**Kick-off: 5-inch freestyle FPV quadcopter**

Our dealers keep asking for a light, ready-built quadcopter for pilots who fly acrobatics through video goggles. They want one that flies on the day it is bought and can be mended at the field. We plan 500 a year.

**Flight**
- 5-inch (127 mm) propellers; each rotor lifts 7 N at full throttle.
- Runs on a 22.2 V six-cell pack of 75 g with an XT30 plug (30 A steady, 40 A in bursts). The pack is changed without tools, and presses on its seat with up to 8 N.
- Dry mass 170 g, and below 250 g at take-off, where registration starts in many countries.
- At most 380 mm across the propeller discs, to fit a backpack.

**Bought units to carry**
- Camera: 19 mm wide, one M2 thread in each side. Tilt is set by hand from level to 30 degrees up.
- Video unit, which is also the radio receiver: 30 x 29 x 13 mm, M2 holes on a 20 mm square, with a separate 5.8 GHz antenna.
- Pilots fit their own control boards later, so standard 30.5 mm (M3) and 20 mm (M2) square patterns must be there too.

**Use and abuse**
- Damp grass, air up to 40 °C, frequent crashes. In a nose-on hit the frame should touch first, not the camera.
- A pilot replaces the support of any one rotor with hex keys and side cutters, without soldering.
- The motors stop on the radio's command or when the link is lost.

**Our side**
We are a small maker of model-aircraft frames, motors and flight electronics, and dealers expect spares from us, so the motors and control electronics are ours too. We stock no carbon- or glass-fibre sheet for structures, and our thinnest electrical steel is 0.35 mm.

---

**1. What the numbers ask for**

Full throttle is 7 N upwards on each motor axis. At the estimated take-off mass of 270 g, hovering takes only 0.27 x 9.81 / 4 = 0.66 N a rotor. With all four at 7 N, the pack presses down with 0.075 x 28 / 0.27 = 7.8 N, which agrees with the 8 N asked. Crashes load the frame far more than flight does, so arms must be cheap to swap.

**2. A wide X, so the blades miss the camera cage**

The motors sit 106 mm from the centre, on arms 40 degrees from the crosswise axis. That puts them 162 mm apart across and 136 mm fore and aft. Neighbouring discs clear each other by 9 mm, and the blades clear the cage by 5 mm. A square X with the same diagonal would bring the discs to within about 12 mm of the midline, and the cage plates reach 12.5 mm: the blades would strike them. Across the discs the craft measures 212 + 127 = 339 mm.

**3. Four separate arms between two plates**

A one-piece frame saves bolts, but one bent arm scraps it. Here four arms butt at the centre between a 2 mm bottom plate and a 1.5 mm clamp plate. Each has two M2 bolts from below, into press nuts in the clamp plate, and the M3 screw of a standoff. The board has its own screws, so it stays put when an arm comes off.

**4. Arms hollowed from below**

Without carbon, the choice is phenolic laminate or aluminium. A solid 4 mm phenolic arm would bend about five times as far (8 GPa x 39 mm⁴ against 71 GPa x 24 mm⁴). I take 7075-T6 and mill seven bays 3.1 mm deep between diagonal ribs, under a 0.9 mm skin.
- Highest bending stress, at the first bay: 7 N x 53.5 mm x 2.4 mm / 24 mm⁴ = 37 MPa. Yield, near 500 MPa, comes at about 95 N.
- Deflection from the clamp's edge: 7 x 70³ / (3 x 71,000 x 24) = about 0.5 mm.

The top plate and cage carry no rotor, and the bottom plate shares the load of the arm roots with the clamp plate. Both decks and the cage are phenolic laminate, at half the density of aluminium.

**5. A direct-drive motor with the rotor outside**

A rotor inside the stator, at half the gap radius, would need twice the magnetic force for the same torque, or a gearbox. So the magnets run outside a 20 mm stator, with a 0.2 mm gap.
- Need: about 0.066 N m at 27,000 rpm for 7 N, an estimate to be tested.
- Supply: 1,600 rpm/V gives 0.006 N m/A, so 7 N takes 11 A. The motor is rated at 0.04 N m steady and 0.075 N m peak: full thrust is for bursts.
- Stator: eleven 0.35 mm sheets, 3.85 mm high, with twelve teeth against fourteen magnets.
- Bearings: two 3 x 7 x 3 mm. Thrust pulls the rotor up, through a clip and washer, onto the lower bearing, which bears on a shoulder in the base and doesn't rely on its press fit.
- Bell: 6061, since 7075 can crack under lasting press stress in the wet. A 1 mm steel ring carries the flux behind the magnets.

**6. Propellers in two hands**

Diagonal pairs turn the same way, so their torques cancel. The blades are polycarbonate for toughness. The hub sits on a 1.5 mm pin between two M2 screws.

**7. Holding the pack to its plug**

Four motors at 11 A would draw up to 44 A, and the plug bears 40. The flight controller reads the current and limits it, which leaves about 28 x 40 / 44 = 25 N for all four together.

One board holds the flight controller and four motor controllers. It is 36 mm square and turned so that each edge faces an arm, which keeps the motor wires short. Its corners are cut back; whole, they would reach 25.5 mm from the centre, and the video unit starts at 23. Rubber grommets keep vibration from its gyro. In still air full current would overheat the power transistors, so a temperature sensor sits beside each motor's set. The flight controller reads all four and cuts the motors back together, which keeps the craft level. A 220 uF capacitor across the battery pads is tied to the bottom plate.

**8. A camera cage that locks into both decks**

Two 2.5 mm side plates stand 20 mm apart, with a 0.5 mm washer on each side of the camera. Each deck has a tenon a side in a closed mortise, and two cross standoffs draw the plates together. One M2 screw a side is both pivot and clamp. The camera tilts to 35 degrees, where its barrel meets the upper standoff.

Plates that ended level with the glass would leave the barrel's rim 1.4 to 2.8 mm bare in front. The rim swings within 14 mm of the pivot, so the plates' front edges curve round it, at least 1.7 mm further forward at every height. The lower standoff sits 16 mm ahead of the pivot.

**9. Pack, wires and antenna**

The pack lies on a rubber pad under a 20 mm strap round the top plate's waist. Three wires run along the top of each arm, through a sleeve at the motor and a tie near the root. Six thin wires reach the video unit in a slack arch, so the board can sway. The antenna is tied to the tail standoff and leans back 12 degrees.

**Making**
- Arms and clamp plate: milled from plate, tumbled, anodised.
- Decks and cage plates: routed from sheet. Inside corners carry the cutter's radius, so tenons and mortises have reliefs.
- Standoffs, motor bases, bells, flux rings, shafts: turned. Bases and bells are then milled.
- Laminations: 22,000 a year justify a progressive die.
- Propellers: injection moulded, one mould for each hand.
- Board: etched and reflowed in panels.
- Grip pad: die-cut from self-adhesive rubber sheet.
- Bought: bearings, magnets, screws, plug, strap, ties, camera, video unit, antenna.

**Assembly**
1. Build the motors: bond, coat and wind the stators; bond them on their bases; press in the bearings; fit rotor, washer and clip.
2. Press the nuts into the clamp plate and fit the board's screws.
3. Lay the arms on the bottom plate, add the clamp plate, and bolt up from below.
4. Fit standoffs, motors, video unit, capacitor and board. Solder the wires from above and tie them down.
5. Fit top plate, pad, strap and antenna.
6. Push the cage plates onto the tenons from the sides, with the camera between them.
7. Check motor order and link-loss stop, then fit the propellers. Their screws have nylon patches, since threadlocker crazes polycarbonate.

To change an arm, cut one tie and undo four motor screws, two bolts and one standoff screw. The motor stays wired.

**Check against the brief**
- 7 N a rotor: to be tested for one rotor in bursts, which needs about 0.066 of the motor's 0.075 N m. Missed with all four together: 25 N, or about 6.3 N each. Is that enough, or may the pack have a larger plug that bears 44 A, for a few grams more?
- Plug at 30 A steady, 40 A in bursts: to be tested, since it rests on the flight controller's current limit.
- Pack changed without tools: met, by the strap.
- 8 N on the pack's seat: met. Even at the middle of the 43 mm between standoffs, it stresses the 31 mm waist of the top plate to (8 x 43 / 4) / (31 x 2² / 6) = 4 MPa, and phenolic laminate bears near 100 MPa.
- 170 g dry, below 250 g at take-off: **missed**. I estimate 192 g before wires and about 270 g at take-off. Metal arms are part of the price of having no carbon. At least 192 - 170 = 22 g must come off, and I see no cheap way: will you accept registration, or smaller motors with less thrust?
- 380 mm across the discs: met, 339 mm.
- Camera tilt 0 to 30 degrees: range met, up to 35. How tight the two screws must be, so that a hand can turn the camera but flight can't, has to be tried.
- Video unit and spare board patterns: met. The arms have a window for the spare boards' screws.
- Frame first in a nose-on hit: met with the craft level, **missed** with the nose well down. The barrel's rim reaches at most √(12.3² + 6.6²) = 14.0 mm ahead of the pivot. A thin branch lying across meets the plates at least 1.7 mm earlier, and an upright one meets the lower standoff 16 + 2.25 - 14.0 = 4.3 mm earlier. But with the nose more than about 15 degrees down, an upright branch can reach the lens barrel first, and not only one that fits into the 20 mm between the plates. They lead the rim by only about 2 mm there, and a round branch 50 mm thick bulges 25 - √(25² - 10²) = 2.1 mm between them. Only a bar in front of the lens would stop it, across the picture, and the model has none: will you accept that? Whether the plates' edges show in the picture has to be tried. Against a flat wall the propellers and then the arm tips touch long before the camera.
- Rotor support changed without soldering: met.
- Stop on command or lost link: provided, to be tested.
- Damp: anodised alloy, stator coated except on its rim, shielded bearings; to be tested, above all the press fits in the 7075 motor bases and clamp plate, and rust in the 0.2 mm gap. The board has no protective coating in the model yet, and needs one.
- Crashes: to be tested. Phenolic decks and cage are weaker than carbon ones.
- 40 °C air: to be tested. The board relies on moving air, and can't hold full current while standing still. The sensors beside the power transistors let the flight controller cut the current back before they overheat; the limit has to be found by test, and may cost thrust on hot days.

Two more trade-offs: the flux ring and teeth work close to saturation, and 0.35 mm sheet heats more than thinner sheet would at 27,000 x 7 / 60 = 3,150 Hz. Both stay open: the temperature of windings and magnets in 40 °C air has to be measured before release, and if it is too high, the motors' current limit must come down.

**Too heavy, short of full thrust, with a lens still bare when the nose is down and a heat limit still to be found**

The model that follows has neither a larger plug nor smaller motors, and shows the board bare, without its transistors and sensors. The heat test and the board's missing coating hold up its release, and so do the buyer's answers on thrust, weight and the lens.

design.py (build123d, millimetres) builds the pieces and their assembly, and ends with product, the parts list, where each made piece names the folder of its shop programs. Its other words: bodies: what moves as one, the first standing still; joins: how the copies of a body hold; joints: a tree, each at 0 in the pose drawn; holds_by: the pair that keeps a setting, or hand, or load; flexible: thin and springy; stops: copies that meet at the end of a range; cables: drawn only; order: each copy with the way it comes from, and how far; show: about six seconds of the product at work; in_place: wound, tied or threaded where it sits; yearly: how many are made in a year; spec: the ratings, loads, sizes and flows of such a product; drives: what moves each axis; tools: tool points with their payload; balances: it walks, flies, swims or balances. Part 1 of 2:

FILE: design.py
"""2Fiddy HD, a 5-inch ultralight freestyle quadcopter. The nose points to -y, the craft's left is +x."""
import functools
import itertools
import math

from build123d import *


# ---------------------------------------------------------------- frame
ALLOY = "aluminium 7075-T6"  # arms and clamp plate: as stiff and about as strong as carbon, and hollowed from below to come near its weight
LAMINATE = "phenolic laminate"  # decks and cage, which carry no rotor: as light as carbon, and routed like it
PLATE, PLATE_SCATTER, ARM_T, CLAMP_T, CAGE_T = 2, 0.2, 4, 1.5, 2.5
POST_D, POST_LONG, POST_TAPPED, POST_CHAMFER = 4.5, 20, 7, 0.1
POST_SHORT = POST_LONG - ARM_T - CLAMP_T
Z_BOTTOM = 3  # the craft stands on the cage's two keels and the tail screw's head
Z_ARM = Z_BOTTOM + PLATE
Z_CLAMP = Z_ARM + ARM_T
Z_DECK = Z_CLAMP + CLAMP_T
Z_TOP = Z_DECK + POST_SHORT
ARM_ANGLE, MOTOR_R = 40, 106  # a wide X with a diagonal of 212
POST = (24.5, 21.5)
TAIL_POST = 55.5
M3_HOLE, M2_HOLE = 3.2, 2.2
NUT_HOLE, NUT_KNURL, NUT_SHANK, NUT_FLANGE = 3, 3.08, 1.2, (4.5, 1.2)  # M2 press nuts, whose teeth bite into the clamp plate
CORNER = 0.9  # least inside radius of the routed plates, but for the reliefs in the cage plates
ARM_BOLTS = (8.5, 26.8)  # M2, on the line from the centre to the standoff
ROOT_GAP = 0.1  # between butted arm roots
ARM_EDGE = [(30, 4.5, 20), (44, 3.8, 60), (88, 3.2, 40), (96.5, 3.6, 6), (100.3, 6.9, 2.3), (111.3, 6.9, 2.3), (114, 4.4, 4), (127, 2.6, 2.5)]  # along, half width, radius
TIP_HOLE, TIP_HOLE_D = 123.6, 1.6
CLIP_RELIEF = 6.6
ROOT_WINDOW = (17.6, 12.6, 7.1, 1.7)  # along, length, width, radius; the spare boards' screws pass through it
# Under each arm: a row of bays between diagonal ribs, which keep it stiff against twist, a recess for the motor's screws and a pocket in the bumper
BAY_START, BAY_PITCH, BAYS, BAY_WALLS, BAY_R, ARM_RIB, ARM_SKIN = 46, 6.5, 7, (1.3, 0.8), 1.05, 0.8, 0.9
PAD_RECESS, PAD_RECESS_R, PAD_RECESS_DEPTH = 12.2, 1.85, 2
BUMPER_POCKET = ((113, 3.7), (121.9, 2.4))  # along, half width
STACK_PATTERNS = ((30.5, M3_HOLE), (20, M2_HOLE))  # spare board patterns, through both plates and the arms
BOARD_PATTERN = 25.5  # all-in-one pattern, set diagonally
VIDEO_PATTERN, VIDEO_Y = 20, 37.5
CAGE_WIDTH = 20
# Each deck has a tenon a side in a closed mortise of the cage plate: y, length. The lower ones are skimmed to one thickness and set the cage's height
LOW_TENON, TOP_TENON, TENON_T, TENON_PLAY, MORTISE_RELIEF = (-42.5, 6), (-40.25, 3.5), PLATE - PLATE_SCATTER, 0.05, 0.65
BRIDGE_Y = -35.5  # the cage plate's rear edge, where it passes through a notch in the top plate
Z_FIN = Z_TOP + PLATE + PLATE_SCATTER + TENON_PLAY  # the cage plate's tail lies over the top plate
CROSS_POSTS = ((-56, 36), (-70.5, 9.5))  # y, z
CAGE_LOBE = 3.6
CAGE_EDGE = [(-70.5, 7.4, 0), (-44, 0, 6), (-37.5, 0, 3), (-37.5, 11, 20), (BRIDGE_Y, 22, 8), (BRIDGE_Y, Z_FIN, 0), (-27.5, Z_FIN, 0), (-27.5, 27.9, 0),
             (-41, 30.7, 30), (-56, 35.3, 0), (-57.5, 38.5, 0), (-70.5, 33, 16), (-71, 9.5, 0)]  # the front curves round the lens barrel's rim, ahead of it at every tilt
CAGE_WINDOW = [(-60, 32, 1), (-67.6, 22.5, 9), (-65.5, 12, 2), (-46.3, 6.6, 2), (-43.2, 24.3, 2)]
PIVOT = (-54.5, 23.6)  # y, z
PIVOT_LOBE, SLOT_R, SLOT_SWEEP = 6.6, 3.4, 20
BOTTOM_EDGE = [(0, -45.5, 8), (5, -48.5, 2), (CAGE_WIDTH / 2, -48.5, 1), (CAGE_WIDTH / 2, -37.3, 0), (13.5, -37.3, 1), (17.5, -25.5, 6), (27.3, -27.2, 3), (29.5, -20.5, 3), (11.5, -5.5, 4),
               (11.5, 5.5, 4), (29.5, 20.5, 3), (26.3, 27.2, 3), (13.5, 19, 4), (13.5, 50, 3), (5, 53, 4), (3.5, 59.3, 3)]
NOSE_HOLES, NOSE_HOLE_D = ((10, -21.5), (13.5, -28.5)), 3
BOTTOM_WINDOWS = ((-35.5, 11, 11), (-19, 9, 10), (18, 9, 8), (VIDEO_Y, 12, 22))  # y, width, length
CLAMP_LEG, CLAMP_TAB, CLAMP_BORE = 9, 2.8, 8  # leg width, tab radius, middle hole
TOP_EDGE = [(5, -32, 3), (6.4, -39, 3), (8.5, TOP_TENON[0] - TOP_TENON[1] / 2, 1), *[(CAGE_WIDTH / 2 + CAGE_T, TOP_TENON[0] + end * TOP_TENON[1] / 2, 0.3) for end in (-1, 1)],
            (CAGE_WIDTH / 2, TOP_TENON[0] + TOP_TENON[1] / 2, 0), (CAGE_WIDTH / 2, BRIDGE_Y + CORNER, CORNER), (14.8, BRIDGE_Y + CORNER, 1), (21.5, -26.5, 5),
            (28.3, -26.2, 3.6), (29.2, -19, 3.6), (15.5, -9.5, 4), (15.5, 9.5, 4), (29.2, 19, 3.6),
            (27.3, 26.8, 3.6), (12.3, 25, 4), (11.6, 41, 40), (9.5, 52.5, 3), (4.8, 55.5, 3), (2.8, 62.5, 0.7)]
TOP_WAIST = 15.5
TOP_CUTOUTS = ([(0, -30.3, 1), (8.5, -24, 1), (-8.5, -24, 1)], [(0, 41.5, 1), (4.6, 48.8, 1), (-4.6, 48.8, 1)])
TAIL_SLOT = (4, 33, 21, 3)  # x, y, length, width
DECK_WINDOW, DECK_WINDOW_R = (6.5, 13.5, 6, 5), 2  # x, y, width, length
PAD, PAD_R = (26, 38, 1), 3

# ---------------------------------------------------------------- 2004 motor, heights above the arm
MOTOR_PCD, FOOT_T, FOOT_LOBE = 12, 3, 2.2  # four M2 threads
BEARING_BORE, BEARING_D, BEARING_W, BEARING_RING = 3, 7, 3, 4.3  # 683
BEARING_Z, BEARING_SEAT = (0.2, 5.9), BEARING_D - 0.01  # N7
TUBE_D, TUBE_TOP, TUBE_SHOULDER, STATOR_SEAT_D = 8.6, 8.9, 6, 9.4
TUBE_FLAT = 4.05  # from the axis; the same flat in each sheet lines up the teeth, and clocks the stator on its base
STATOR_D, STATOR_Z, TEETH, LAMINATIONS, LAMINATION_T = 20, 5.1, 12, 11, 0.35
YOKE_R, TOOTH_W, SHOE_R, SLOT_OPENING, BOND = 5.5, 1.5, 9.3, 1.2, 0.04
EPOXY = 0.12  # the insulation between the stack and the coils
COIL_R, COIL_W, COIL_END = (5.8, 8.9), (2.9, 4.3), 1.2
POLES, AIR_GAP, MAGNET_ARC = 14, 0.2, 21
FINGER_W, FINGER_L, FINGER_PLAY, SPIGOT_LEAD = 0.8, 0.7, 0.1, 0.1  # a finger of the bell stands between each two magnets
BELL_D, RING_Z, RING_CHAMFER = 24.4, (4.9, 10.1), 0.2
RING_BORE, RING_SEAT = 22.4, 22.8  # 1 mm of steel carries the flux behind the magnets; above them the bore opens out for the bell's spigot
BELL_Z, SPOKE_Z, RIM_Z, SEAT_Z = 9.3, 11.2, 12.8, 13.4
BELL_BORE, SEAT_D, RIM_CHAMFER, PRESS = 21.4, 8.4, 0.5, 0.07
SPOKES, SPOKE_W, SPOKE_OFFSET, SPOKE_FILLET = 8, 0.9, 3.7, 0.65
VENT_Z, VENT_W, VENT_CUTTER, VENT_R = 10.7, 1, 9, 14.4
WASHER_D, WASHER_T, END_PLAY = 4.2, 0.4, 0.15
CLIP_GROOVE, CLIP_D, CLIP_T = 2.3, 6, 0.6  # DIN 6799
CLIP_Z = BEARING_Z[0] - WASHER_T - END_PLAY - CLIP_T
SHAFT_END, SHAFT_SEAT, STUB_D, STUB_L = CLIP_Z - 1.1, 2, 1.5, 4
JOURNAL_FIT = -0.004  # g5, so that the bell pulls out by hand
SEAT_FIT = 0.01  # a light press up to the shaft's shoulder, in a bell of 6061, which doesn't crack under lasting stress in the wet
PROP_SCREWS = 5  # T-mount: two M2 threads beside a 1.5 pin

# ---------------------------------------------------------------- propeller, 5 x 3
HUB_L, HUB_W, HUB_T, HUB_HOLE, DRAFT = 11, 8.6, 5, M2_HOLE, 1
GATE_Y, GATE_WELL, GATE_DEPTH, GATE_DRAFT = 2.4, 2.2, 0.7, 15  # the gate's stub stays in a well under the hub, clear of the bell; a second well keeps the balance
BLADE_WALL, BLADE_EDGE = 1, 0.4
# radius; leading edge forward and up; trailing edge forward and up; thickness; camber
BLADE = [(3.5, 2.5, 1.3, -2.5, -1.2, 2.2, 0.1), (7, 3.6, 1.6, -3.7, -1.4, 2, 0.2), (11, 5.1, 2.2, -5.2, -1.9, 1.7, 0.4), (15.5, 6.5, 2.8, -6.1, -2.2, 1.5, 0.6),
         (21, 7.0, 2.9, -6.1, -2.2, 1.35, 0.7), (28, 6.8, 2.5, -5.6, -1.8, 1.2, 0.7), (36, 6.2, 2.1, -4.9, -1.35, 1.15, 0.6), (44, 5.4, 1.7, -4.2, -0.9, 1.05, 0.5),
         (51, 4.6, 1.4, -3.6, -0.5, 1, 0.4), (56.5, 3.9, 1.2, -3.2, -0.2, 1, 0.3), (60.5, 3.3, 1.05, -2.9, 0, 1, 0.2), (62.3, 2.6, 0.9, -2.8, 0, 1, 0.2), (63.5, 0.3, 0.6, -2.8, 0.1, 1, 0.1)]
BLADE_STEPS = (0, 0.05, 0.13, 0.3, 0.5, 0.7, 0.87, 0.95, 1)  # along the chord
ROTORS = {"rear right": (-1, 1, 38), "front right": (-1, -1, -27.5), "rear left": (1, 1, -37.5), "front left": (1, -1, 38)}  # side, end, angle of the blades

# ---------------------------------------------------------------- electronics
BOARD, BOARD_T, BOARD_CUT, GROMMET_HOLE = 36, 1.6, 6.4, 3
BATTERY_TAB = (0.2, 10.2, 21)  # along the front right edge from and to, and out from the middle
NUT_T, LOCK_NUT_T = 1.6, 2.2
GROMMET_D, GROMMET_LOW, GROMMET_HIGH = 4.6, 3, 1.2  # squeezed by a sixth
Z_BOARD = Z_DECK + NUT_T + GROMMET_LOW
# Solder pads, along and out from the middle of the board's edge that faces an arm. All are plated holes, open from above
PHASE_PADS = [(-1.9 - 3 * k, 16.5) for k in range(3)]
BATTERY_PADS = {"plus": (7.9, 18), "minus": (2.5, 18)}
VIDEO_PADS = [(1 + 1.7 * k, 16.5) for k in range(6)]
PHASE_HOLE, BATTERY_HOLE, VIDEO_HOLE = 1, 2.6, 0.6
VIDEO, VIDEO_CORNER, VIDEO_SPOTFACE = (30, 29, 13), 5, 1
VIDEO_GAP = (5.3, 8.3)  # between the heat spreaders
VIDEO_LEDGE, VIDEO_LEDGE_X, ANTENNA_SOCKET_X = 1.2, (5, 11), -8  # the boards stand out in front: solder pads on the left, the camera's socket on the right
CAMERA_W, CAMERA_BACK, CAMERA_FRONT, LENS_D, LENS_FRONT, GLASS_D = 19, 7.7, 3.3, 14, 12.3, 10.5
GLASS_SEAT, GLASS_BULGE = 2.5, 1.1  # the glass lies back in its barrel, and behind the cage's hoops
LENS_THREAD, LENS_SCREWED = 12, 1.8  # M12 x 0.5 lens mount
CAMERA_TILT, CAMERA_RANGE = 30, (-23, 35)  # flown from 0 to 35; the upper cross standoff ends it both ways
ANTENNA_DIMPLE = (4.5, 0.3)
ANTENNA_FOOT, ANTENNA_LEAN, STEM_D, STEM_L, ANTENNA_D, ANTENNA_L = (59, 11.3), 12, 2.4, 29.5, 11, 15
PLUG, PLUG_PITCH, PLUG_CUP = (10.2, 5.2, 11.5), 5, 2.5  # XT30
PLUG_AT, PLUG_RISE, PLUG_ROLL, PLUG_SLEEVE = (-49.3, -8.5, 41.7), 42, 55, 8
PLUG_GRIP, PLUG_GRIP_DEPTH = (1.2, 3.4), 0.3
# The capacitor is tied down on the bottom plate's bridge between its two front windows
CAPACITOR_D, CAPACITOR_L, CAPACITOR_PITCH, CAPACITOR_LEG, CAPACITOR_SLEEVE = 8, 11.5, 3.5, 3, 4.5
CAPACITOR_BRIDGE = (BOTTOM_WINDOWS[0][0] + BOTTOM_WINDOWS[0][2] / 2, BOTTOM_WINDOWS[1][0] - BOTTOM_WINDOWS[1][2] / 2)
WIRE_D, LEAD_D = 1.5, 2.6
SLEEVE_AT, SLEEVE_L, SLEEVE_WALL = 92.5, 6, 0.5
TIE_AT, TIE_W, TIE_T, TIE_HEAD, ANTENNA_TIE_Z = 43, 2.5, 0.8, (3.4, 4.4, 4), 14
STRAP_W, STRAP_T, BUCKLE_WIRE = 20, 1.2, 1.4
STITCH, STITCH_PITCH, STITCH_HEM, STITCHES = (1.8, 0.4, 0.2), 2.8, 1.6, (12, 6)  # length, width, depth; along and across the tail
BUCKLE_AT, BUCKLE_SPAN, BUCKLE_LEAN = (-19.6, 0, 32.7), STRAP_T + BUCKLE_WIRE, -53
STRAP_SIDE, STRAP_UNDER, STRAP_OVER, STRAP_PITCH = TOP_WAIST + STRAP_T / 2, Z_TOP - STRAP_T / 2, Z_TOP + PLATE + PAD[2] + STRAP_T / 2, STRAP_T + 0.1
STRAP_PATH = [(15, STRAP_OVER, 0), (-STRAP_SIDE, STRAP_OVER, 0.7), (-STRAP_SIDE, STRAP_UNDER, 0.7), (16.5, STRAP_UNDER, 1), (20.3, 31.8, 3), (13.9, 36.1, 7), (-24.1, 36.1, 0.8),
              (-STRAP_SIDE - STRAP_PITCH, 31, 2), (-STRAP_SIDE - STRAP_PITCH, STRAP_UNDER - STRAP_PITCH, 1.9), (17.4, STRAP_UNDER - STRAP_PITCH, 2.2), (22.1, 32.2, 4.3), (14.4, 37.4, 8.2), (-25, 37.4, 0)]  # x, z, radius


def turned(point, angle):
    a = math.radians(angle)
    return point[0] * math.cos(a) - point[1] * math.sin(a), point[0] * math.sin(a) + point[1] * math.cos(a)


def four(x, y):
    return [(x, y), (-x, y), (-x, -y), (x, -y)]


def both_sides(half):
    """A whole outline from its +x half."""
    return half + [(-x, y, r) for x, y, r in reversed(half) if x]


def outline(corners):
    """A flat shape from its corners (x, y, radius)."""
    ends = []
    for before, (x, y, radius), after in zip(corners[-1:] + corners, corners, corners[1:] + corners[:1]):
        at = Vector(x, y)
        back, on = (Vector(*before[:2]) - at).normalized(), (Vector(*after[:2]) - at).normalized()
        half = math.radians(back.get_angle(on)) / 2
        run = radius / math.tan(half)
        ends.append((at + back * run, at + (back + on).normalized() * (radius / math.sin(half) - radius), at + on * run))
    with BuildSketch() as shape:
        with BuildLine():
            for (start, middle, end), following in zip(ends, ends[1:] + ends[:1]):
                if (end - start).length > 1e-6:
                    ThreePointArc(start, middle, end)
                Line(end, following[0])
        make_face()
    face = shape.face()
    return face if face.normal_at().Z > 0 else -face


def kinks(sketch):
    """The vertices at which an outline isn't smooth."""
    found = []
    for vertex in sketch.vertices():
        at = Vector(vertex)
        ways = [edge.tangent_at(end) for edge in sketch.edges() for end in (0, 1) if (edge.position_at(end) - at).length < 1e-4]
        if ways[0].cross(ways[1]).length > 0.01:
            found.append(vertex)
    return found


POST_ANGLE = math.degrees(math.atan2(POST[1], POST[0]))
BOLTS = [point for along in ARM_BOLTS for point in four(*turned((along, 0), POST_ANGLE))]
POSTS = four(*POST)
BOARD_SCREWS = [turned(point, 45) for point in four(BOARD_PATTERN / 2, BOARD_PATTERN / 2)]
VIDEO_SCREWS = [(x, VIDEO_Y + y) for x, y in four(VIDEO_PATTERN / 2, VIDEO_PATTERN / 2)]
MOTOR_SCREWS = [turned((MOTOR_PCD / 2, 0), 45 + 90 * k) for k in range(4)]
ANTENNA_NOTCH = ANTENNA_FOOT[0] + (Z_TOP - ANTENNA_FOOT[1]) * math.tan(math.radians(ANTENNA_LEAN))
STACK = LAMINATIONS * LAMINATION_T


# ---------------------------------------------------------------- routed plates
def arm_half_width(along):
    (x0, y0, _), (x1, y1, _) = next(pair for pair in zip(ARM_EDGE, ARM_EDGE[1:]) if pair[1][0] >= along)
    return y0 + (y1 - y0) * (along - x0) / (x1 - x0)


def arm_pockets():
    """The bays and the bumper's pocket, which leave the skin."""
    nodes = []
    for k in range(BAYS + 2):
        along = BAY_START + k * BAY_PITCH
        wall = BAY_WALLS[0] + (BAY_WALLS[1] - BAY_WALLS[0]) * min(2 * k / BAYS, 1)
        nodes.append(Vector(along, (-1) ** k * (min(arm_half_width(along), ARM_EDGE[1][1]) - wall)))
    pockets = []
    for first, apex, last in zip(nodes, nodes[1:], nodes[2:]):
        base = (last - first).normalized()
        ends = [end + way * ARM_RIB / 2 / way.cross((apex - end).normalized()).length for end, way in ((first, base), (last, -base))]
        tip = ends[0] + (apex - first) * ((ends[1] - ends[0]).length / (last - first).length)
        pockets.append(outline([(corner.X, corner.Y, BAY_R) for corner in (*ends, tip)]))
    return pockets + [outline([(x, -y, BAY_R) for x, y in BUMPER_POCKET] + [(x, y, BAY_R) for x, y in BUMPER_POCKET[::-1]])]


def pad_recess():
    return outline([(MOTOR_R + x, y, PAD_RECESS_R) for x, y in four(PAD_RECESS / 2, PAD_RECESS / 2)])


@functools.cache
def make_arm():
    """Rear left and front right. It lies along x from the craft's centre."""
    root = ARM_EDGE[0][1]
    fore, side = math.tan(math.radians(90 - ARM_ANGLE)), math.tan(math.radians(ARM_ANGLE))
    x0, y0 = turned((ROOT_GAP / 2, ROOT_GAP / 2), -ARM_ANGLE)
    with BuildPart() as arm:
        with BuildSketch():
            add(outline([(x0, y0, 1), (x0 + (root + y0) / side, -root, 1), *[(x, -y, r) for x, y, r in ARM_EDGE], *ARM_EDGE[::-1], (x0 + (root - y0) / fore, root, 1)]))
            with Locations((ROOT_WINDOW[0], 0)):
                RectangleRounded(*ROOT_WINDOW[1:], mode=Mode.SUBTRACT)
        extrude(amount=ARM_T)
        extrude(arm_pockets(), ARM_T - ARM_SKIN, mode=Mode.SUBTRACT)
        extrude(pad_recess(), PAD_RECESS_DEPTH, mode=Mode.SUBTRACT)
        with Locations(*[turned((along, 0), POST_ANGLE - ARM_ANGLE) for along in ARM_BOLTS]):
            Hole(M2_HOLE / 2)
        with Locations(turned(POST, -ARM_ANGLE)):
            Hole(M3_HOLE / 2)
        with Locations((MOTOR_R, 0)):
            Hole(CLIP_RELIEF / 2)
            with Locations(*MOTOR_SCREWS):
                Hole(M2_HOLE / 2)
        with Locations((TIP_HOLE, 0)):
            Hole(TIP_HOLE_D / 2)
    return arm.part


def make_mirrored_arm():
    """Rear right and front left."""
    with BuildPart() as arm:
        add(mirror(make_arm(), Plane.XZ, mode=Mode.PRIVATE))
    return arm.part


def make_bottom_plate():
    middle, length = LOW_TENON
    shoulder, notch = CAGE_WIDTH / 2, BOTTOM_EDGE[3][1] - middle - length / 2
    with BuildPart() as plate:
        with BuildSketch():
            add(outline(both_sides(BOTTOM_EDGE)))
            with Locations((0, middle)):
                RectangleRounded(CAGE_WIDTH + 2 * CAGE_T, length, 0.3)
            for side in (1, -1):  # reliefs on both sides of each tenon
                with Locations((side * shoulder, middle - length / 2 - CORNER)):
                    Circle(CORNER, mode=Mode.SUBTRACT)
                with Locations((side * shoulder, middle + length / 2 + notch / 2)):
                    Circle(notch / 2, mode=Mode.SUBTRACT)
            for y, width, long in BOTTOM_WINDOWS:
                with Locations((0, y)):
                    RectangleRounded(width, long, 3, mode=Mode.SUBTRACT)
        extrude(amount=PLATE)
        with BuildSketch():  # the tenons' undersides
            with Locations((0, middle)):
                with GridLocations(CAGE_WIDTH + CAGE_T, 0, 2, 1):
                    Rectangle(CAGE_T, length)
        extrude(amount=PLATE - TENON_T, mode=Mode.SUBTRACT)
        with Locations(*POSTS, (0, TAIL_POST)):
            Hole(M3_HOLE / 2)
        with Locations(*BOLTS, *VIDEO_SCREWS):
            Hole(M2_HOLE / 2)
        for pitch, hole in STACK_PATTERNS:
            with GridLocations(pitch, pitch, 2, 2):
                Hole(hole / 2)
        with Locations(*[(side * x, y) for x, y in NOSE_HOLES for side in (1, -1)]):
            Hole(NOSE_HOLE_D / 2)
    return plate.part


def make_clamp_plate():
    with BuildPart() as plate:
        with BuildSketch() as shape:
            for x, y in POSTS:
                SlotCenterPoint((x / 2, y / 2), (x * 0.98, y * 0.98), CLAMP_LEG)
            for x, y in BOARD_SCREWS[:2]:
                SlotCenterPoint((0, 0), (x, y), 2 * CLAMP_TAB)
            fillet(kinks(shape), 2)
        extrude(amount=CLAMP_T)
        Hole(CLAMP_BORE / 2)
        with Locations(*BOLTS):
            Hole(NUT_HOLE / 2)
        with Locations(*POSTS):
            Hole(M3_HOLE / 2)
        with Locations(*BOARD_SCREWS):
            Hole(M2_HOLE / 2)
        for pitch, hole in STACK_PATTERNS:
            with GridLocations(pitch, pitch, 2, 2):
                Hole(hole / 2)
    return plate.part


def make_top_plate():
    with BuildPart() as plate:
        with BuildSketch():
            add(outline(both_sides(TOP_EDGE)))
            with Locations((0, TOP_TENON[0] + TOP_TENON[1] / 2 + CORNER)):  # a relief behind each tenon
                with GridLocations(CAGE_WIDTH, 0, 2, 1):
                    Circle(CORNER, mode=Mode.SUBTRACT)
            with Locations((0, ANTENNA_NOTCH + 2)):  # centres the antenna behind the tail standoff
                SlotCenterToCenter(4, STEM_D + 0.1, rotation=90, mode=Mode.SUBTRACT)
            for corners in TOP_CUTOUTS:
                add(outline(corners), mode=Mode.SUBTRACT)
            x, y, length, width = TAIL_SLOT
            with Locations((x, y), (-x, y)):
                SlotOverall(length, width, rotation=90, mode=Mode.SUBTRACT)
            with Locations(*four(*DECK_WINDOW[:2])):
                RectangleRounded(*DECK_WINDOW[2:], DECK_WINDOW_R, mode=Mode.SUBTRACT)
        extrude(amount=PLATE)
        with Locations(*POSTS, (0, TAIL_POST)):
            Hole(M3_HOLE / 2)
    return plate.part


def make_cage_plate():
    """Drawn flat: x is the craft's y, and y its z."""
    mortises = ((*LOW_TENON, Z_ARM - TENON_T - TENON_PLAY / 2, Z_ARM + TENON_PLAY / 2), (*TOP_TENON, Z_TOP - TENON_PLAY, Z_FIN))
    with BuildSketch() as window:
        add(outline(CAGE_WINDOW))
        with Locations(Pos(PIVOT) * Rot(0, 0, 90 - CAMERA_TILT) * Pos(SLOT_R, 0)):  # the lobe that carries the camera
            SlotCenterToCenter(12, PIVOT_LOBE, mode=Mode.SUBTRACT)
        fillet(kinks(window), CORNER)
    with BuildPart() as plate:
        with BuildSketch() as shape:
            add(outline(CAGE_EDGE))
            with Locations(*CROSS_POSTS):
                Circle(CAGE_LOBE)
            fillet([v for v in kinks(shape) if v.X < LOW_TENON[0]], 2)
            with Locations((BRIDGE_Y + MORTISE_RELIEF, Z_FIN)):
                Circle(MORTISE_RELIEF, mode=Mode.SUBTRACT)
            for middle, length, low, high in mortises:
                with Locations((middle, (low + high) / 2)):
                    Rectangle(length + TENON_PLAY, high - low, mode=Mode.SUBTRACT)
                    with GridLocations(length + TENON_PLAY - 2 * MORTISE_RELIEF, high - low, 2, 2):
                        Circle(MORTISE_RELIEF, mode=Mode.SUBTRACT)
            add(window.sketch, mode=Mode.SUBTRACT)
            for middle in (90 - CAMERA_TILT, 270 - CAMERA_TILT):  # paired slots for a larger camera
                SlotArc(Edge.make_circle(SLOT_R, Plane((*PIVOT, 0)), middle - SLOT_SWEEP / 2, middle + SLOT_SWEEP / 2), 2, mode=Mode.SUBTRACT)
        extrude(amount=CAGE_T)
        with Locations(*CROSS_POSTS):
            Hole(M3_HOLE / 2)
        with Locations(PIVOT):
            Hole(M2_HOLE / 2)
    return plate.part


def make_grip_pad():
    with BuildPart() as pad:
        with BuildSketch():
            RectangleRounded(*PAD[:2], PAD_R)
            with Locations(*four(*DECK_WINDOW[:2])):
                RectangleRounded(*DECK_WINDOW[2:], DECK_WINDOW_R, mode=Mode.SUBTRACT)
        extrude(amount=PAD[2])
    return pad.part


# ---------------------------------------------------------------- standoffs, knurled
def make_short_standoff():
    with BuildPart() as post:
        Cylinder(POST_D / 2, POST_SHORT, align=(Align.CENTER, Align.CENTER, Align.MIN))
        chamfer(post.edges().filter_by(GeomType.CIRCLE), POST_CHAMFER)
        Hole(1.5)  # M3 right through
    return post.part


def make_long_standoff():
    with BuildPart() as post:
        Cylinder(POST_D / 2, POST_LONG, align=(Align.CENTER, Align.CENTER, Align.MIN))
        chamfer(post.edges().filter_by(GeomType.CIRCLE), POST_CHAMFER)
        Hole(2.5 / 2)
        with Locations((0, 0, POST_TAPPED / 2), (0, 0, POST_LONG - POST_TAPPED / 2)):
            Cylinder(1.5, POST_TAPPED, mode=Mode.SUBTRACT)  # M3 at both ends
    return post.part


# ---------------------------------------------------------------- motor
def make_motor_base():
    foot_top, low, high = FOOT_T, BEARING_Z[0] + BEARING_W, BEARING_Z[1]
    seat, shoulder, tube, lead = BEARING_SEAT / 2, TUBE_SHOULDER / 2, TUBE_D / 2, 0.2
    with BuildPart() as base:
        with BuildSketch() as foot:
            Circle(STATOR_SEAT_D / 2 + 0.3)
            for screw in MOTOR_SCREWS[:2]:
                SlotCenterPoint((0, 0), screw, 2 * FOOT_LOBE)
            fillet(kinks(foot), 1.7)
        extrude(amount=foot_top)
        with BuildSketch(Plane.XZ):
            Polygon((0, foot_top), (STATOR_SEAT_D / 2, foot_top), (STATOR_SEAT_D / 2, STATOR_Z), (tube, STATOR_Z), (tube, TUBE_TOP - lead), (tube - lead, TUBE_TOP), (0, TUBE_TOP), align=None)
        revolve(axis=Axis.Z)
        with BuildSketch(Plane.XZ):  # two seats for 683 bearings, with a shoulder between them
            Polygon((0, 0), (seat + lead, 0), (seat, lead), (seat, low), (shoulder, low), (shoulder, high), (seat, high), (seat, TUBE_TOP - lead), (seat + lead, TUBE_TOP), (0, TUBE_TOP), align=None)
        revolve(axis=Axis.Z, mode=Mode.SUBTRACT)
        with Locations((TUBE_FLAT, 0, STATOR_Z)):
            Box(TUBE_D, TUBE_D, TUBE_TOP, align=(Align.MIN, Align.CENTER, Align.MIN), mode=Mode.SUBTRACT)
        with Locations(*MOTOR_SCREWS):
            Hole(1)  # M2
    return base.part


def stator_slot():
    """One slot between two teeth, along x; it runs out past the rim."""
    def flank(radius):
        return turned((radius, -TOOTH_W / 2), 180 / TEETH)

    (x0, y0), (x1, y1), lip, out = flank(YOKE_R), flank(SHOE_R - 0.2), SLOT_OPENING / 2, STATOR_D / 2 + 1
    half = [(x0, y0, 0.3), (x1, y1, 0.3), (SHOE_R + 0.1, lip, 0.2), (out, lip, 0)]
    return [(x, -y, r) for x, y, r in half] + half[::-1]


@functools.cache
def make_lamination():
    with BuildSketch() as bore:
        Circle((TUBE_D + BOND) / 2)
        split(bisect_by=Plane.YZ.offset(TUBE_FLAT + BOND / 2), keep=Keep.BOTTOM)
    with BuildPart() as lamination:
        with BuildSketch():
            Circle(STATOR_D / 2)
            add(bore.sketch, mode=Mode.SUBTRACT)
            with PolarLocations(0, TEETH):
                add(outline(stator_slot()), mode=Mode.SUBTRACT)
        extrude(amount=LAMINATION_T)
    return lamination.part


def make_insulation():
    """Epoxy over both ends of the stack and through its slots; the bore, its seat and the rim stay bare."""
    with BuildSketch() as slot:
        add(outline(stator_slot()))
        offset(amount=-EPOXY)
    with BuildPart() as insulation:
        with BuildSketch(Plane.XY.offset(STATOR_Z - EPOXY)):
            Circle(STATOR_D / 2 - EPOXY)
            Circle(STATOR_SEAT_D / 2 + EPOXY, mode=Mode.SUBTRACT)
            with PolarLocations(0, TEETH):
                add(slot.sketch, mode=Mode.SUBTRACT)
        extrude(amount=STACK + 2 * EPOXY)
        with BuildSketch(Plane.XY.offset(STATOR_Z)):
            add(make_lamination().faces().sort_by(Axis.Z)[0])
        extrude(amount=STACK, dir=(0, 0, 1), mode=Mode.SUBTRACT)
    return insulation.part


def make_winding():
    """Twelve coils and the ring of crossover wires under them, where the three leads are joined on."""
    with BuildPart() as coil:
        for radius, width in zip(COIL_R, COIL_W):
            with BuildSketch(Plane.YZ.offset(radius)):
                RectangleRounded(width, STACK + 2 * COIL_END, 0.45 * width)
        loft()
        Box(STATOR_D, TOOTH_W + 2 * EPOXY, STACK + 2 * EPOXY, mode=Mode.SUBTRACT)
    with BuildPart() as winding:
        with Locations((0, 0, STATOR_Z + STACK / 2)):
            with PolarLocations(0, TEETH, 180 / TEETH):
                add(coil.part)
        with BuildSketch(Plane.XY.offset(STATOR_Z - COIL_END - 0.3)):
            Circle(COIL_R[0] + 1.6)
            Circle(COIL_R[0] + 0.4, mode=Mode.SUBTRACT)
        extrude(amount=0.7)
    return winding.part


def bell_window():
    """The opening between two swept spokes."""
    pitch, near, far = 360 / SPOKES, SPOKE_OFFSET + SPOKE_W / 2, SPOKE_OFFSET - SPOKE_W / 2
    apex = (near * math.cos(math.radians(pitch)) - far) / math.sin(math.radians(pitch))
    with BuildSketch() as window:
        Circle(BELL_BORE / 2)
        Polygon((apex, near), (BELL_D, near), turned((BELL_D, far), pitch), align=None, mode=Mode.INTERSECT)
        fillet(kinks(window), SPOKE_FILLET)
    return window.face()


def make_bell():
    rim, spigot, seat, lead = BELL_D / 2, (RING_SEAT + PRESS) / 2, SEAT_D / 2, SPIGOT_LEAD
    with BuildPart() as bell:
        with BuildSketch(Plane.XZ.rotated((0, 0, 180 / SPOKES))):
            Polygon((0, BELL_Z), (seat, BELL_Z), (seat, SPOKE_Z), (BELL_BORE / 2, SPOKE_Z), (BELL_BORE / 2, BELL_Z), (spigot - lead, BELL_Z), (spigot, BELL_Z + lead), (spigot, RING_Z[1]),
                    (rim, RING_Z[1]), (rim, RIM_Z - RIM_CHAMFER), (rim - RIM_CHAMFER, RIM_Z), (seat, RIM_Z), (seat, SEAT_Z), (0, SEAT_Z), align=None)
        revolve(axis=Axis.Z)
        with BuildSketch(Plane.XY.offset(BELL_Z)):
            with PolarLocations(spigot, POLES):
                Rectangle(BELL_D - BELL_BORE, FINGER_W)
            Circle((RING_BORE - FINGER_PLAY) / 2, mode=Mode.INTERSECT)
            Circle(BELL_BORE / 2, mode=Mode.SUBTRACT)
        extrude(amount=-FINGER_L)
        with BuildSketch(Plane.XY.offset(SPOKE_Z)):
            with PolarLocations(0, SPOKES):
                add(bell_window())
        extrude(amount=RIM_Z - SPOKE_Z, mode=Mode.SUBTRACT)
        with Locations((0, 0, VENT_Z + VENT_W / 2)):
            with PolarLocations(VENT_R, SPOKES):
                Cylinder(VENT_CUTTER / 2, VENT_W, mode=Mode.SUBTRACT)
        with Locations((0, 0, SEAT_Z)):
            Hole(SHAFT_SEAT / 2)
            with GridLocations(PROP_SCREWS, 0, 2, 1):
                Hole(1)  # M2
    return bell.part


def make_flux_ring():
    (low, high), rim, bore, seat = RING_Z, BELL_D / 2, RING_BORE / 2, RING_SEAT / 2
    with BuildPart() as ring:
        with BuildSketch(Plane.XZ):
            Polygon((bore, low), (rim, low), (rim, high), (seat, high), (seat, BELL_Z), (bore, BELL_Z - (seat - bore)), align=None)
        revolve(axis=Axis.Z)
        chamfer(ring.edges().group_by(Axis.Z)[0].sort_by(SortBy.RADIUS)[-1], RING_CHAMFER)
    return ring.part


def make_magnet():
    with BuildPart() as magnet:
        with BuildSketch(Plane.XZ):
            inner, outer = STATOR_D / 2 + AIR_GAP, (RING_BORE - BOND) / 2
            Polygon((inner, RING_Z[0]), (outer, RING_Z[0]), (outer, BELL_Z), (inner, BELL_Z), align=None)
        revolve(axis=Axis.Z, revolution_arc=MAGNET_ARC)
    return magnet.part


def shaft_profile():
    """Radius and height, from the lower end to the tip."""
    journal, seat, stub, groove, tip = (BEARING_BORE + JOURNAL_FIT) / 2, (SHAFT_SEAT + SEAT_FIT) / 2, STUB_D / 2, CLIP_GROOVE / 2, SEAT_Z + STUB_L
    return [(journal - 0.2, SHAFT_END), (journal, SHAFT_END + 0.2), (journal, CLIP_Z), (groove, CLIP_Z), (groove, CLIP_Z + CLIP_T + 0.05), (journal, CLIP_Z + CLIP_T + 0.05), (journal, BELL_Z),
            (seat, BELL_Z), (seat, SEAT_Z - 0.6), (stub, SEAT_Z - 0.1), (stub, tip - 0.2), (stub - 0.2, tip)]


def make_shaft():
    with BuildPart() as shaft:
        with BuildSketch(Plane.XZ):
            Polygon((0, SHAFT_END), *shaft_profile(), (0, SEAT_Z + STUB_L), align=None)
        revolve(axis=Axis.Z)
    return shaft.part


def blade_section(row, lift):
    """Points (x, y, z) across a blade, from its trailing edge to its leading edge: lift is 1 on its back, -1 on its face, 0 between them."""
    radius, lead_y, lead_z, trail_y, trail_z, thick, camber = row
    points = []
    for s in BLADE_STEPS:
        wall = BLADE_EDGE + (BLADE_WALL - BLADE_EDGE) * (4 * s * (1 - s)) ** 0.15  # rounded off to both edges
        belly = (thick - BLADE_WALL) * math.sqrt(2.6 * s * math.sqrt(1 - s))  # thickest at a third of the chord
        z = trail_z + (lead_z - trail_z) * s + camber * 4 * s * (1 - s) + lift * (wall + belly) / 2
        points.append((radius, trail_y + (lead_y - trail_y) * s, HUB_T / 2 + z))
    return points


@functools.cache
def make_propeller_ccw():
    sections = []
    for row in BLADE:
        back, face = blade_section(row, 1), blade_section(row, -1)
        skins = [Edge.make_spline(points, parameters=list(BLADE_STEPS)) for points in (back, face)]
        sections.append(Face(Wire([skins[0], Edge.make_line(back[-1], face[-1]), skins[1], Edge.make_line(face[0], back[0])])))
    with BuildPart() as blade:
        loft(sections)
    with BuildPart() as propeller:
        for z, lean in ((0, 1), (HUB_T / 2, 0), (HUB_T, 1)):  # an oval hub, drafted both ways from its middle
            with BuildSketch(Plane.XY.offset(z)):
                Ellipse(*[(size - lean * HUB_T * math.tan(math.radians(DRAFT))) / 2 for size in (HUB_W, HUB_L)], rotation=90)
        loft(ruled=True)
        with PolarLocations(0, 2):
            add(blade.part)
        with BuildSketch():
            Circle((STUB_D + 0.1) / 2)
            with GridLocations(PROP_SCREWS, 0, 2, 1):
                Circle(HUB_HOLE / 2)
        extrude(amount=HUB_T, taper=-0.6, mode=Mode.SUBTRACT)
        with BuildSketch():
            with GridLocations(0, 2 * GATE_Y, 1, 2):
                Circle(GATE_WELL / 2)
        extrude(amount=GATE_DEPTH, taper=GATE_DRAFT, mode=Mode.SUBTRACT)
    return propeller.part


def make_propeller_cw():
    with BuildPart() as propeller:
        add(mirror(make_propeller_ccw(), Plane.XZ, mode=Mode.PRIVATE))
    return propeller.part


# ---------------------------------------------------------------- control board
def make_control_board():
    """Its edges face the arms: rear left along +y, and front right, with the battery's tab, along -y."""
    half, cut, (start, end, reach) = BOARD / 2, BOARD / 2 - BOARD_CUT, BATTERY_TAB
    plain = [(cut, half, 1.5), (-cut, half, 1.5)]
    tabbed = [(end, half + cut - end, 1), (end, reach, 1), (start, reach, 1), (start, half, 1), plain[1]]
    with BuildPart() as board:
        with BuildSketch():
            add(outline([(*turned((t, r), edge), radius) for edge in (0, 90, 180, 270) for t, r, radius in (tabbed if edge == 180 else plain)]))
        extrude(amount=BOARD_T)
        with GridLocations(BOARD_PATTERN, BOARD_PATTERN, 2, 2):
            Hole(GROMMET_HOLE / 2)
        with Locations(*[turned(pad, edge) for edge in (0, 90, 180, 270) for pad in PHASE_PADS]):
            Hole(PHASE_HOLE / 2)
        with Locations(*[turned(pad, 180) for pad in BATTERY_PADS.values()]):
            Hole(BATTERY_HOLE / 2)
        with Locations(*VIDEO_PADS):
            Hole(VIDEO_HOLE / 2)
    return board.part


def make_grommet():
    with BuildPart() as grommet:
        Cylinder(GROMMET_D / 2, GROMMET_LOW + BOARD_T + GROMMET_HIGH, align=(Align.CENTER, Align.CENTER, Align.MIN))
        fillet(grommet.edges().filter_by(GeomType.CIRCLE), 0.5)
        with BuildSketch(Plane.XY.offset(GROMMET_LOW)):
            Circle(GROMMET_D)
            Circle(GROMMET_HOLE / 2, mode=Mode.SUBTRACT)
        extrude(amount=BOARD_T, mode=Mode.SUBTRACT)
        Hole(1)
    return grommet.part


def make_capacitor():
    """Its two legs, cut short and soldered to flexible wires, point along +z."""
    with BuildPart() as capacitor:
        Cylinder(CAPACITOR_D / 2, CAPACITOR_L)
        fillet(capacitor.edges().filter_by(GeomType.CIRCLE), 0.6)
        with Locations((0, 0, (CAPACITOR_L + CAPACITOR_LEG) / 2)):
            with GridLocations(0, CAPACITOR_PITCH, 1, 2):
                Cylinder(WIRE_D / 2, CAPACITOR_LEG)
    return capacitor.part


def make_battery_plug():
    """XT30 with pins: its shroud opens along +z."""
    width, thick, length = PLUG
    with BuildPart() as plug:
        with BuildSketch() as section:
            Rectangle(width, thick)
            chamfer(section.vertices().group_by(Axis.X)[0], 1.3)
            fillet(section.vertices(), 0.6)
        extrude(amount=length)
        with BuildSketch(Plane.XY.offset(length)):
            offset(section.sketch, -0.55)
        extrude(amount=-6.5, mode=Mode.SUBTRACT)
        with BuildSketch(Plane.XY.offset(PLUG_GRIP[0])):  # the waist that fingers pull it by
            add(section.sketch)
            Rectangle(width - 2 * PLUG_GRIP_DEPTH, thick - 2 * PLUG_GRIP_DEPTH, mode=Mode.SUBTRACT)
        extrude(amount=PLUG_GRIP[1] - PLUG_GRIP[0], mode=Mode.SUBTRACT)
        with Locations((0, 0, length - 3.75)):
            with GridLocations(PLUG_PITCH, 0, 2, 1):
                Cylinder(1, 5.5)
        with Locations((0, 0, -PLUG_CUP / 2)):  # solder cups
            with GridLocations(PLUG_PITCH, 0, 2, 1):
                Cylinder(LEAD_D / 2, PLUG_CUP)
    return plug.part


# ---------------------------------------------------------------- video
def make_video_case():
    width, length, height = VIDEO
    with BuildPart() as case:
        with BuildSketch():
            RectangleRounded(width, length, VIDEO_CORNER)
        extrude(amount=height)
        chamfer(case.edges().group_by(Axis.Z)[-1], 0.5)
        with BuildSketch(Plane.XY.offset(VIDEO_GAP[0])):
            Rectangle(width, length)
            with GridLocations(VIDEO_PATTERN, VIDEO_PATTERN, 2, 2):
                Circle(2, mode=Mode.SUBTRACT)
        extrude(amount=VIDEO_GAP[1] - VIDEO_GAP[0], mode=Mode.SUBTRACT)
        with Locations((0, 0, height)):  # cooling grooves
            with GridLocations(2.4, 0, 6, 1):
                Box(1.2, length, 1.6, mode=Mode.SUBTRACT)
        with GridLocations(VIDEO_PATTERN, VIDEO_PATTERN, 2, 2):
            with Locations((0, 0, height)):
                CounterBoreHole(M2_HOLE / 2, 1.9, VIDEO_SPOTFACE)
    return case.part


def make_video_boards():
    width, length, _ = VIDEO
    with BuildPart() as boards:
        with BuildSketch(Plane.XY.offset(VIDEO_GAP[0])):
            RectangleRounded(width - 1.6, length - 1.6, VIDEO_CORNER - 0.8)
            with Locations((0, -length / 2)):
                with GridLocations(sum(VIDEO_LEDGE_X), 0, 2, 1):
                    Rectangle(VIDEO_LEDGE_X[1] - VIDEO_LEDGE_X[0], 2 * VIDEO_LEDGE)
            with Locations((ANTENNA_SOCKET_X, length / 2 - 0.5)):  # U.FL socket
                Rectangle(3, 2)
            with GridLocations(VIDEO_PATTERN, VIDEO_PATTERN, 2, 2):
                Circle(2, mode=Mode.SUBTRACT)
        extrude(amount=VIDEO_GAP[1] - VIDEO_GAP[0])
    return boards.part


def make_camera():
    """Looks along -y; the origin is its pivot."""
    with BuildPart() as camera:
        with BuildSketch(Plane.XZ.offset(-CAMERA_BACK)):
            RectangleRounded(CAMERA_W, CAMERA_W, 2.5)
        extrude(amount=CAMERA_BACK + CAMERA_FRONT)
        chamfer(camera.edges().group_by(Axis.Y)[0], 0.8)
        chamfer(camera.edges().group_by(Axis.Y)[-1], 0.5)
        with Locations(Plane.YZ.offset(CAMERA_W / 2), Plane.ZY.offset(CAMERA_W / 2)):
            Hole(1, 4)  # M2
        with Locations(Plane.XZ.offset(CAMERA_FRONT)):
            Hole(LENS_THREAD / 2, LENS_SCREWED)
    return camera.part


def make_lens_barrel():
    rim, glass = LENS_D / 2, GLASS_D / 2
    with BuildPart() as barrel:
        with BuildSketch():
            Polygon((0, LENS_SCREWED - CAMERA_FRONT), (0, GLASS_SEAT - LENS_FRONT), (glass, GLASS_SEAT - LENS_FRONT), (glass + 0.5, -LENS_FRONT), (rim - 0.4, -LENS_FRONT), (rim, 0.4 - LENS_FRONT), (rim, 3.6 - LENS_FRONT),
                    (rim - 1, 4.4 - LENS_FRONT), (rim - 1, -CAMERA_FRONT - 2.4), (rim, -CAMERA_FRONT - 2.4), (rim, -CAMERA_FRONT), (LENS_THREAD / 2, -CAMERA_FRONT),
                    (LENS_THREAD / 2, LENS_SCREWED - CAMERA_FRONT), align=None)
        revolve(axis=Axis.Y)
    return barrel.part


def make_lens():
    seat = GLASS_SEAT - LENS_FRONT
    with BuildPart() as lens:
        with BuildSketch():
            with BuildLine():
                Polyline((0, seat - GLASS_BULGE), (0, seat), (GLASS_D / 2, seat))
                TangentArc((0, seat - GLASS_BULGE), (GLASS_D / 2, seat), tangent=(1, 0))
            make_face()
        revolve(axis=Axis.Y)
    return lens.part


def make_antenna():
    with BuildPart() as antenna:
        with BuildSketch(Plane.XY.offset(STEM_L)):
            Circle(ANTENNA_D / 2)
        extrude(amount=ANTENNA_L)
        fillet(antenna.edges().filter_by(GeomType.CIRCLE), 1.8)
        with Locations((0, 0, STEM_L + ANTENNA_L)):
            Hole(ANTENNA_DIMPLE[0] / 2, ANTENNA_DIMPLE[1])
        Cylinder(STEM_D / 2, STEM_L, align=(Align.CENTER, Align.CENTER, Align.MIN))
    return antenna.part


# ---------------------------------------------------------------- strap, ties, sleeves
def make_strap():
    """Wound twice round the top plate's waist, through its buckle, with its tail laid on top."""
    tail_x, tail_z, _ = STRAP_PATH[-1]
    with BuildPart() as strap:
        with BuildSketch(Plane.XZ):
            with BuildLine():
                FilletPolyline(*[(x, z) for x, z, _ in STRAP_PATH], radius=[radius for _, _, radius in STRAP_PATH[1:-1]])
                offset(amount=STRAP_T / 2)
            make_face()
            with Locations(Pos(BUCKLE_AT[0], BUCKLE_AT[2]) * Rot(0, 0, -BUCKLE_LEAN) * Pos(BUCKLE_SPAN / 2, 0)):  # the sewn eye round the buckle's inner bar
                Circle(BUCKLE_WIRE / 2 + 0.7)
                Circle(BUCKLE_WIRE / 2 + 0.02, mode=Mode.SUBTRACT)
        extrude(amount=STRAP_W / 2, both=True)
        with BuildSketch(Plane.XY.offset(tail_z + STRAP_T / 2)):  # stitches along both hems and across the tail's end
            with Locations((tail_x + STITCH_HEM + STITCH_PITCH * STITCHES[0] / 2, 0)):
                with GridLocations(STITCH_PITCH, STRAP_W - 2 * STITCH_HEM, STITCHES[0], 2):
                    Rectangle(*STITCH[:2])
            with Locations((tail_x + STITCH_HEM, 0)):
                with GridLocations(0, STITCH_PITCH, 1, STITCHES[1]):
                    Rectangle(*STITCH[:2], rotation=90)
        extrude(amount=-STITCH[2], mode=Mode.SUBTRACT)
    return strap.part


def make_buckle():
    with BuildPart() as buckle:
        with BuildSketch(mode=Mode.PRIVATE) as loop:
            RectangleRounded(BUCKLE_SPAN, STRAP_W + 2.6, 1)
        with BuildSketch(Plane.XZ):
            with Locations((BUCKLE_SPAN / 2, 0)):
                Circle(BUCKLE_WIRE / 2)
        sweep(path=loop.wire())
    return buckle.part


def make_arm_tie():
    """Round an arm and its three wires; the arm's top is z = 0."""
    half, wires = 3.9, 1.5 * WIRE_D
    with BuildSketch() as bundle:
        add(outline(both_sides([(half, -ARM_T, 0.1), (half, 0.1, 0.3), (wires, WIRE_D + 0.1, 0.8)])))
    with BuildPart() as tie:
        with BuildSketch(Plane.YZ):
            offset(bundle.sketch, TIE_T)
            add(bundle.sketch, mode=Mode.SUBTRACT)
        extrude(amount=TIE_W / 2, both=True)
        with BuildSketch(Plane.XY.offset(-ARM_T / 3)):
            with Locations((0, half + TIE_T / 2 + TIE_HEAD[0] / 2)):
                RectangleRounded(TIE_HEAD[1], TIE_HEAD[0], 0.6)
        extrude(amount=TIE_HEAD[2] / 2, both=True)
        with Locations((0, half + TIE_HEAD[0] + TIE_T / 2, -ARM_T / 3)):
            Box(TIE_W, 2, TIE_T)  # the cut tail
    return tie.part


def make_antenna_tie():
    """Round the tail standoff, at the origin, and the antenna's stem."""
    stem = ANTENNA_FOOT[0] - TAIL_POST + (ANTENNA_TIE_Z + TIE_W - ANTENNA_FOOT[1]) * math.tan(math.radians(ANTENNA_LEAN))
    lean = math.degrees(math.asin((POST_D - STEM_D) / 2 / stem))
    low, high = turned((POST_D / 2, 0), lean), turned((STEM_D / 2, 0), lean)
    with BuildSketch() as bundle:
        Circle(POST_D / 2)
        with Locations((0, stem)):
            Circle(STEM_D / 2)
        Polygon(low, (high[0], stem + high[1]), (-high[0], stem + high[1]), (-low[0], low[1]), align=None)
    with BuildPart() as tie:
        with BuildSketch():
            offset(bundle.sketch, TIE_T)
            add(bundle.sketch, mode=Mode.SUBTRACT)
        extrude(amount=TIE_W)
        with Locations((-POST_D / 2 - TIE_T / 2 - TIE_HEAD[0] / 2, 0.5, TIE_W / 2)):
            Box(TIE_HEAD[0], TIE_HEAD[2], TIE_HEAD[1])
    return tie.part

def make_capacitor_tie():
    """Round the can, which lies along x at the origin, and the bridge of the bottom plate under it."""
    can, bridge = CAPACITOR_D / 2, (CAPACITOR_BRIDGE[1] - CAPACITOR_BRIDGE[0]) / 2
    with BuildSketch() as bundle:
        Circle(can)
        Polygon((can, 0), (-can, 0), (-bridge, -can - PLATE), (bridge, -can - PLATE), align=None)
    with BuildPart() as tie:
        with BuildSketch(Plane.YZ):
            offset(bundle.sketch, TIE_T)
            add(bundle.sketch, mode=Mode.SUBTRACT)
        extrude(amount=TIE_W / 2, both=True)
        with Locations((0, 0, can + TIE_T / 2 + TIE_HEAD[0] / 2)):
            Box(TIE_HEAD[1], TIE_HEAD[2], TIE_HEAD[0])
    return tie.part


def make_sleeve():
    with BuildPart() as sleeve:
        with BuildSketch(Plane.YZ):
            with Locations((0, WIRE_D / 2 + SLEEVE_WALL + 0.05)):
                SlotOverall(3 * WIRE_D + 0.2 + 2 * SLEEVE_WALL, WIRE_D + 0.1 + 2 * SLEEVE_WALL)
                SlotOverall(3 * WIRE_D + 0.2, WIRE_D + 0.1, mode=Mode.SUBTRACT)
        extrude(amount=SLEEVE_L / 2, both=True)
    return sleeve.part


# ---------------------------------------------------------------- standard parts
def make_button_screw(d, length):
    head, high, key = {2: (3.5, 1.3, 1.3), 3: (5.7, 1.65, 2)}[d]
    with BuildPart() as screw:
        with BuildSketch(Plane.XZ):
            with BuildLine():
                Polyline((0.39 * d, high), (0, high), (0, -length), (0.38 * d, -length), (d / 2, 0.12 * d - length), (d / 2, 0), (head / 2, 0), (head / 2, 0.25))
                RadiusArc((head / 2, 0.25), (0.39 * d, high), -0.55 * head)
            make_face()
        revolve(axis=Axis.Z)
        with BuildSketch(Plane.XY.offset(high)):
            RegularPolygon(key / 2, 6, major_radius=False)
        extrude(amount=-0.65 * high, mode=Mode.SUBTRACT)
    return screw.part


def make_dome_screw(length):
    """M3 in aluminium, with a higher head than a steel button head's."""
    head, high, key = 5.7, 2.5, 2
    with BuildPart() as screw:
        with BuildSketch(Plane.XZ):
            with BuildLine():
                Polyline((1.3, high), (0, high), (0, -length), (1.15, -length), (1.5, 0.35 - length), (1.5, 0), (head / 2, 0), (head / 2, 0.3))
                TangentArc((head / 2, 0.3), (1.3, high), tangent=(0, 1))
            make_face()
        revolve(axis=Axis.Z)
        with BuildSketch(Plane.XY.offset(high)):
            RegularPolygon(key / 2, 6, major_radius=False)
        extrude(amount=-0.65 * high, mode=Mode.SUBTRACT)
    return screw.part


def make_cap_screw(d, length):
    head, key = {2: (3.8, 1.5), 3: (5.5, 2.5)}[d]
    with BuildPart() as screw:
        with BuildSketch(Plane.XZ):
            Polygon((0, -length), (0.38 * d, -length), (d / 2, 0.12 * d - length), (d / 2, 0), (head / 2, 0), (head / 2, 0.9 * d), (head / 2 - 0.08 * d, d), (0, d), align=None)
        revolve(axis=Axis.Z)
        with BuildSketch(Plane.XY.offset(d)):
            RegularPolygon(key / 2, 6, major_radius=False)
        extrude(amount=-0.55 * d, mode=Mode.SUBTRACT)
    return screw.part


def make_nut():
    with BuildPart() as nut:
        with BuildSketch():
            RegularPolygon(2, 6, major_radius=False)
            Circle(1, mode=Mode.SUBTRACT)
        extrude(amount=NUT_T)
    return nut.part


def make_lock_nut():
    with BuildPart() as nut:
        add(make_nut())
        with Locations((0, 0, NUT_T)):
            add(make_ring(2, 3.8, LOCK_NUT_T - NUT_T))  # the collar with its nylon ring
    return nut.part


def make_press_nut():
    knurl, (flange, high) = NUT_KNURL / 2, NUT_FLANGE
    with BuildPart() as nut:
        with BuildSketch(Plane.XZ):
            Polygon((1, -NUT_SHANK), (knurl - 0.2, -NUT_SHANK), (knurl, 0.2 - NUT_SHANK), (knurl, 0), (flange / 2, 0), (flange / 2, high), (1, high), align=None)
        revolve(axis=Axis.Z)
    return nut.part


def make_ring(bore, outside, thick):
    with BuildPart() as ring:
        with BuildSketch():
            Circle(outside / 2)
            Circle(bore / 2, mode=Mode.SUBTRACT)
        extrude(amount=thick)
    return ring.part


def make_bearing_outer():
    """The outer ring with its shields, which lie 0.3 below its faces. The balls that hold the inner ring in it are left out"""
    with BuildPart() as ring:
        add(make_ring(BEARING_RING + 0.1, BEARING_D, BEARING_W))
        with Locations((0, 0, 0), (0, 0, BEARING_W)):
            Cylinder(2.9, 0.6, mode=Mode.SUBTRACT)
    return ring.part


def make_clip():
    with BuildPart() as clip:
        with BuildSketch():
            Circle(CLIP_D / 2)
            Circle(CLIP_GROOVE / 2, mode=Mode.SUBTRACT)
            Polygon((0, -0.97), (1, -0.97), (CLIP_D / 2, -1.3), (CLIP_D / 2, 1.3), (1, 0.97), (0, 0.97), align=None, mode=Mode.SUBTRACT)
        extrude(amount=CLIP_T)
    return clip.part


# ---------------------------------------------------------------- places
UNDER = Rot(180, 0, 0)
HEADINGS = [math.degrees(math.atan2(end * math.sin(math.radians(ARM_ANGLE)), side * math.cos(math.radians(ARM_ANGLE)))) for side, end, _ in ROTORS.values()]
HANDS = [side * end for side, end, _ in ROTORS.values()]  # 1 turns clockwise from above, -1 anticlockwise
AXES = [(*turned((MOTOR_R, 0), heading), Z_CLAMP) for heading in HEADINGS]
ARMS = [Pos(0, 0, Z_ARM) * Rot(0, 0, heading) for heading in HEADINGS]
STATORS = [Pos(at) * Rot(0, 0, heading) for at, heading in zip(AXES, HEADINGS)]
BELLS = [Pos(at) * Rot(0, 0, angle) for at, (_, _, angle) in zip(AXES, ROTORS.values())]
CAMERA_AT = Pos(0, *PIVOT) * Rot(-CAMERA_TILT, 0, 0)
ANTENNA_AT = Pos(0, *ANTENNA_FOOT) * Rot(-ANTENNA_LEAN, 0, 0)
PLUG_PLACE = Pos(PLUG_AT) * Rot(0, PLUG_RISE - 90, 0) * Rot(0, 0, PLUG_ROLL)
OUTWARD = {1: Rot(0, 90, 0), -1: Rot(0, -90, 0)}
CAPACITOR_AT = Pos(0, sum(CAPACITOR_BRIDGE) / 2, Z_ARM + CAPACITOR_D / 2)

if __name__ == "__main__":
    arm, mirrored_arm, cage_plate, short_standoff, long_standoff = make_arm(), make_mirrored_arm(), make_cage_plate(), make_short_standoff(), make_long_standoff()
    base, lamination, winding, bell, flux_ring, magnet, shaft = make_motor_base(), make_lamination(), make_winding(), make_bell(), make_flux_ring(), make_magnet(), make_shaft()
    outer, inner, washer, clip = make_bearing_outer(), make_ring(BEARING_BORE, BEARING_RING, BEARING_W), make_ring(BEARING_BORE + 0.05, WASHER_D, WASHER_T), make_clip()
    ccw, cw, grommet, nut, press_nut, sleeve, arm_tie = make_propeller_ccw(), make_propeller_cw(), make_grommet(), make_nut(), make_press_nut(), make_sleeve(), make_arm_tie()
    gold_screw, arm_bolt, standoff_screw = make_dome_screw(8), make_cap_screw(2, 10), make_button_screw(3, 12)
    propeller_screw, camera_screw, camera_washer = make_button_screw(2, 8), make_button_screw(2, 6), make_ring(M2_HOLE, 4.5, (CAGE_WIDTH - CAMERA_W) / 2)
    motor_screw, board_screw, video_screw = make_button_screw(2, 5), make_cap_screw(2, 12), make_button_screw(2, 16)
    plug_sleeve, leg_sleeve, lock_nut, insulation = make_ring(LEAD_D, LEAD_D + 0.7, PLUG_SLEEVE), make_ring(WIRE_D, WIRE_D + 0.7, CAPACITOR_SLEEVE), make_lock_nut(), make_insulation()
    assembly = Compound(children=[
        Pos(0, 0, Z_BOTTOM) * make_bottom_plate(),  # Bottom plate-1
        *[place * arm for place, hand in zip(ARMS, HANDS) if hand > 0],  # Arm
        *[place * mirrored_arm for place, hand in zip(ARMS, HANDS) if hand < 0],  # Mirrored arm
        Pos(0, 0, Z_CLAMP) * make_clamp_plate(),  # Clamp plate-1
        *[Pos(x, y, Z_DECK) * press_nut for x, y in BOLTS],  # Press nut
        *[Pos(x, y, Z_BOTTOM) * UNDER * arm_bolt for x, y in BOLTS],  # Arm bolt
        *[Pos(x, y, Z_DECK) * short_standoff for x, y in POSTS],  # Short standoff
        *[Pos(x, y, Z_BOTTOM) * UNDER * standoff_screw for x, y in POSTS],  # Standoff screw
        Pos(0, TAIL_POST, Z_ARM) * long_standoff,  # Long standoff-1
        *[Pos(-CAGE_WIDTH / 2, y, z) * OUTWARD[1] * long_standoff for y, z in CROSS_POSTS],  # Long standoff
        Pos(0, TAIL_POST, Z_BOTTOM) * UNDER * make_cap_screw(3, 8),  # Tail screw-1
        Pos(0, 0, Z_TOP) * make_top_plate(),  # Top plate-1
        *[Pos(x, y, Z_TOP + PLATE) * gold_screw for x, y in (*POSTS, (0, TAIL_POST))],  # Gold screw
        *[Pos(side * (CAGE_WIDTH / 2 + CAGE_T), y, z) * OUTWARD[side] * gold_screw for side in (1, -1) for y, z in CROSS_POSTS],  # Gold screw
        *[Plane.YZ.offset(x).location * cage_plate for x in (CAGE_WIDTH / 2, -CAGE_WIDTH / 2 - CAGE_T)],  # Cage plate
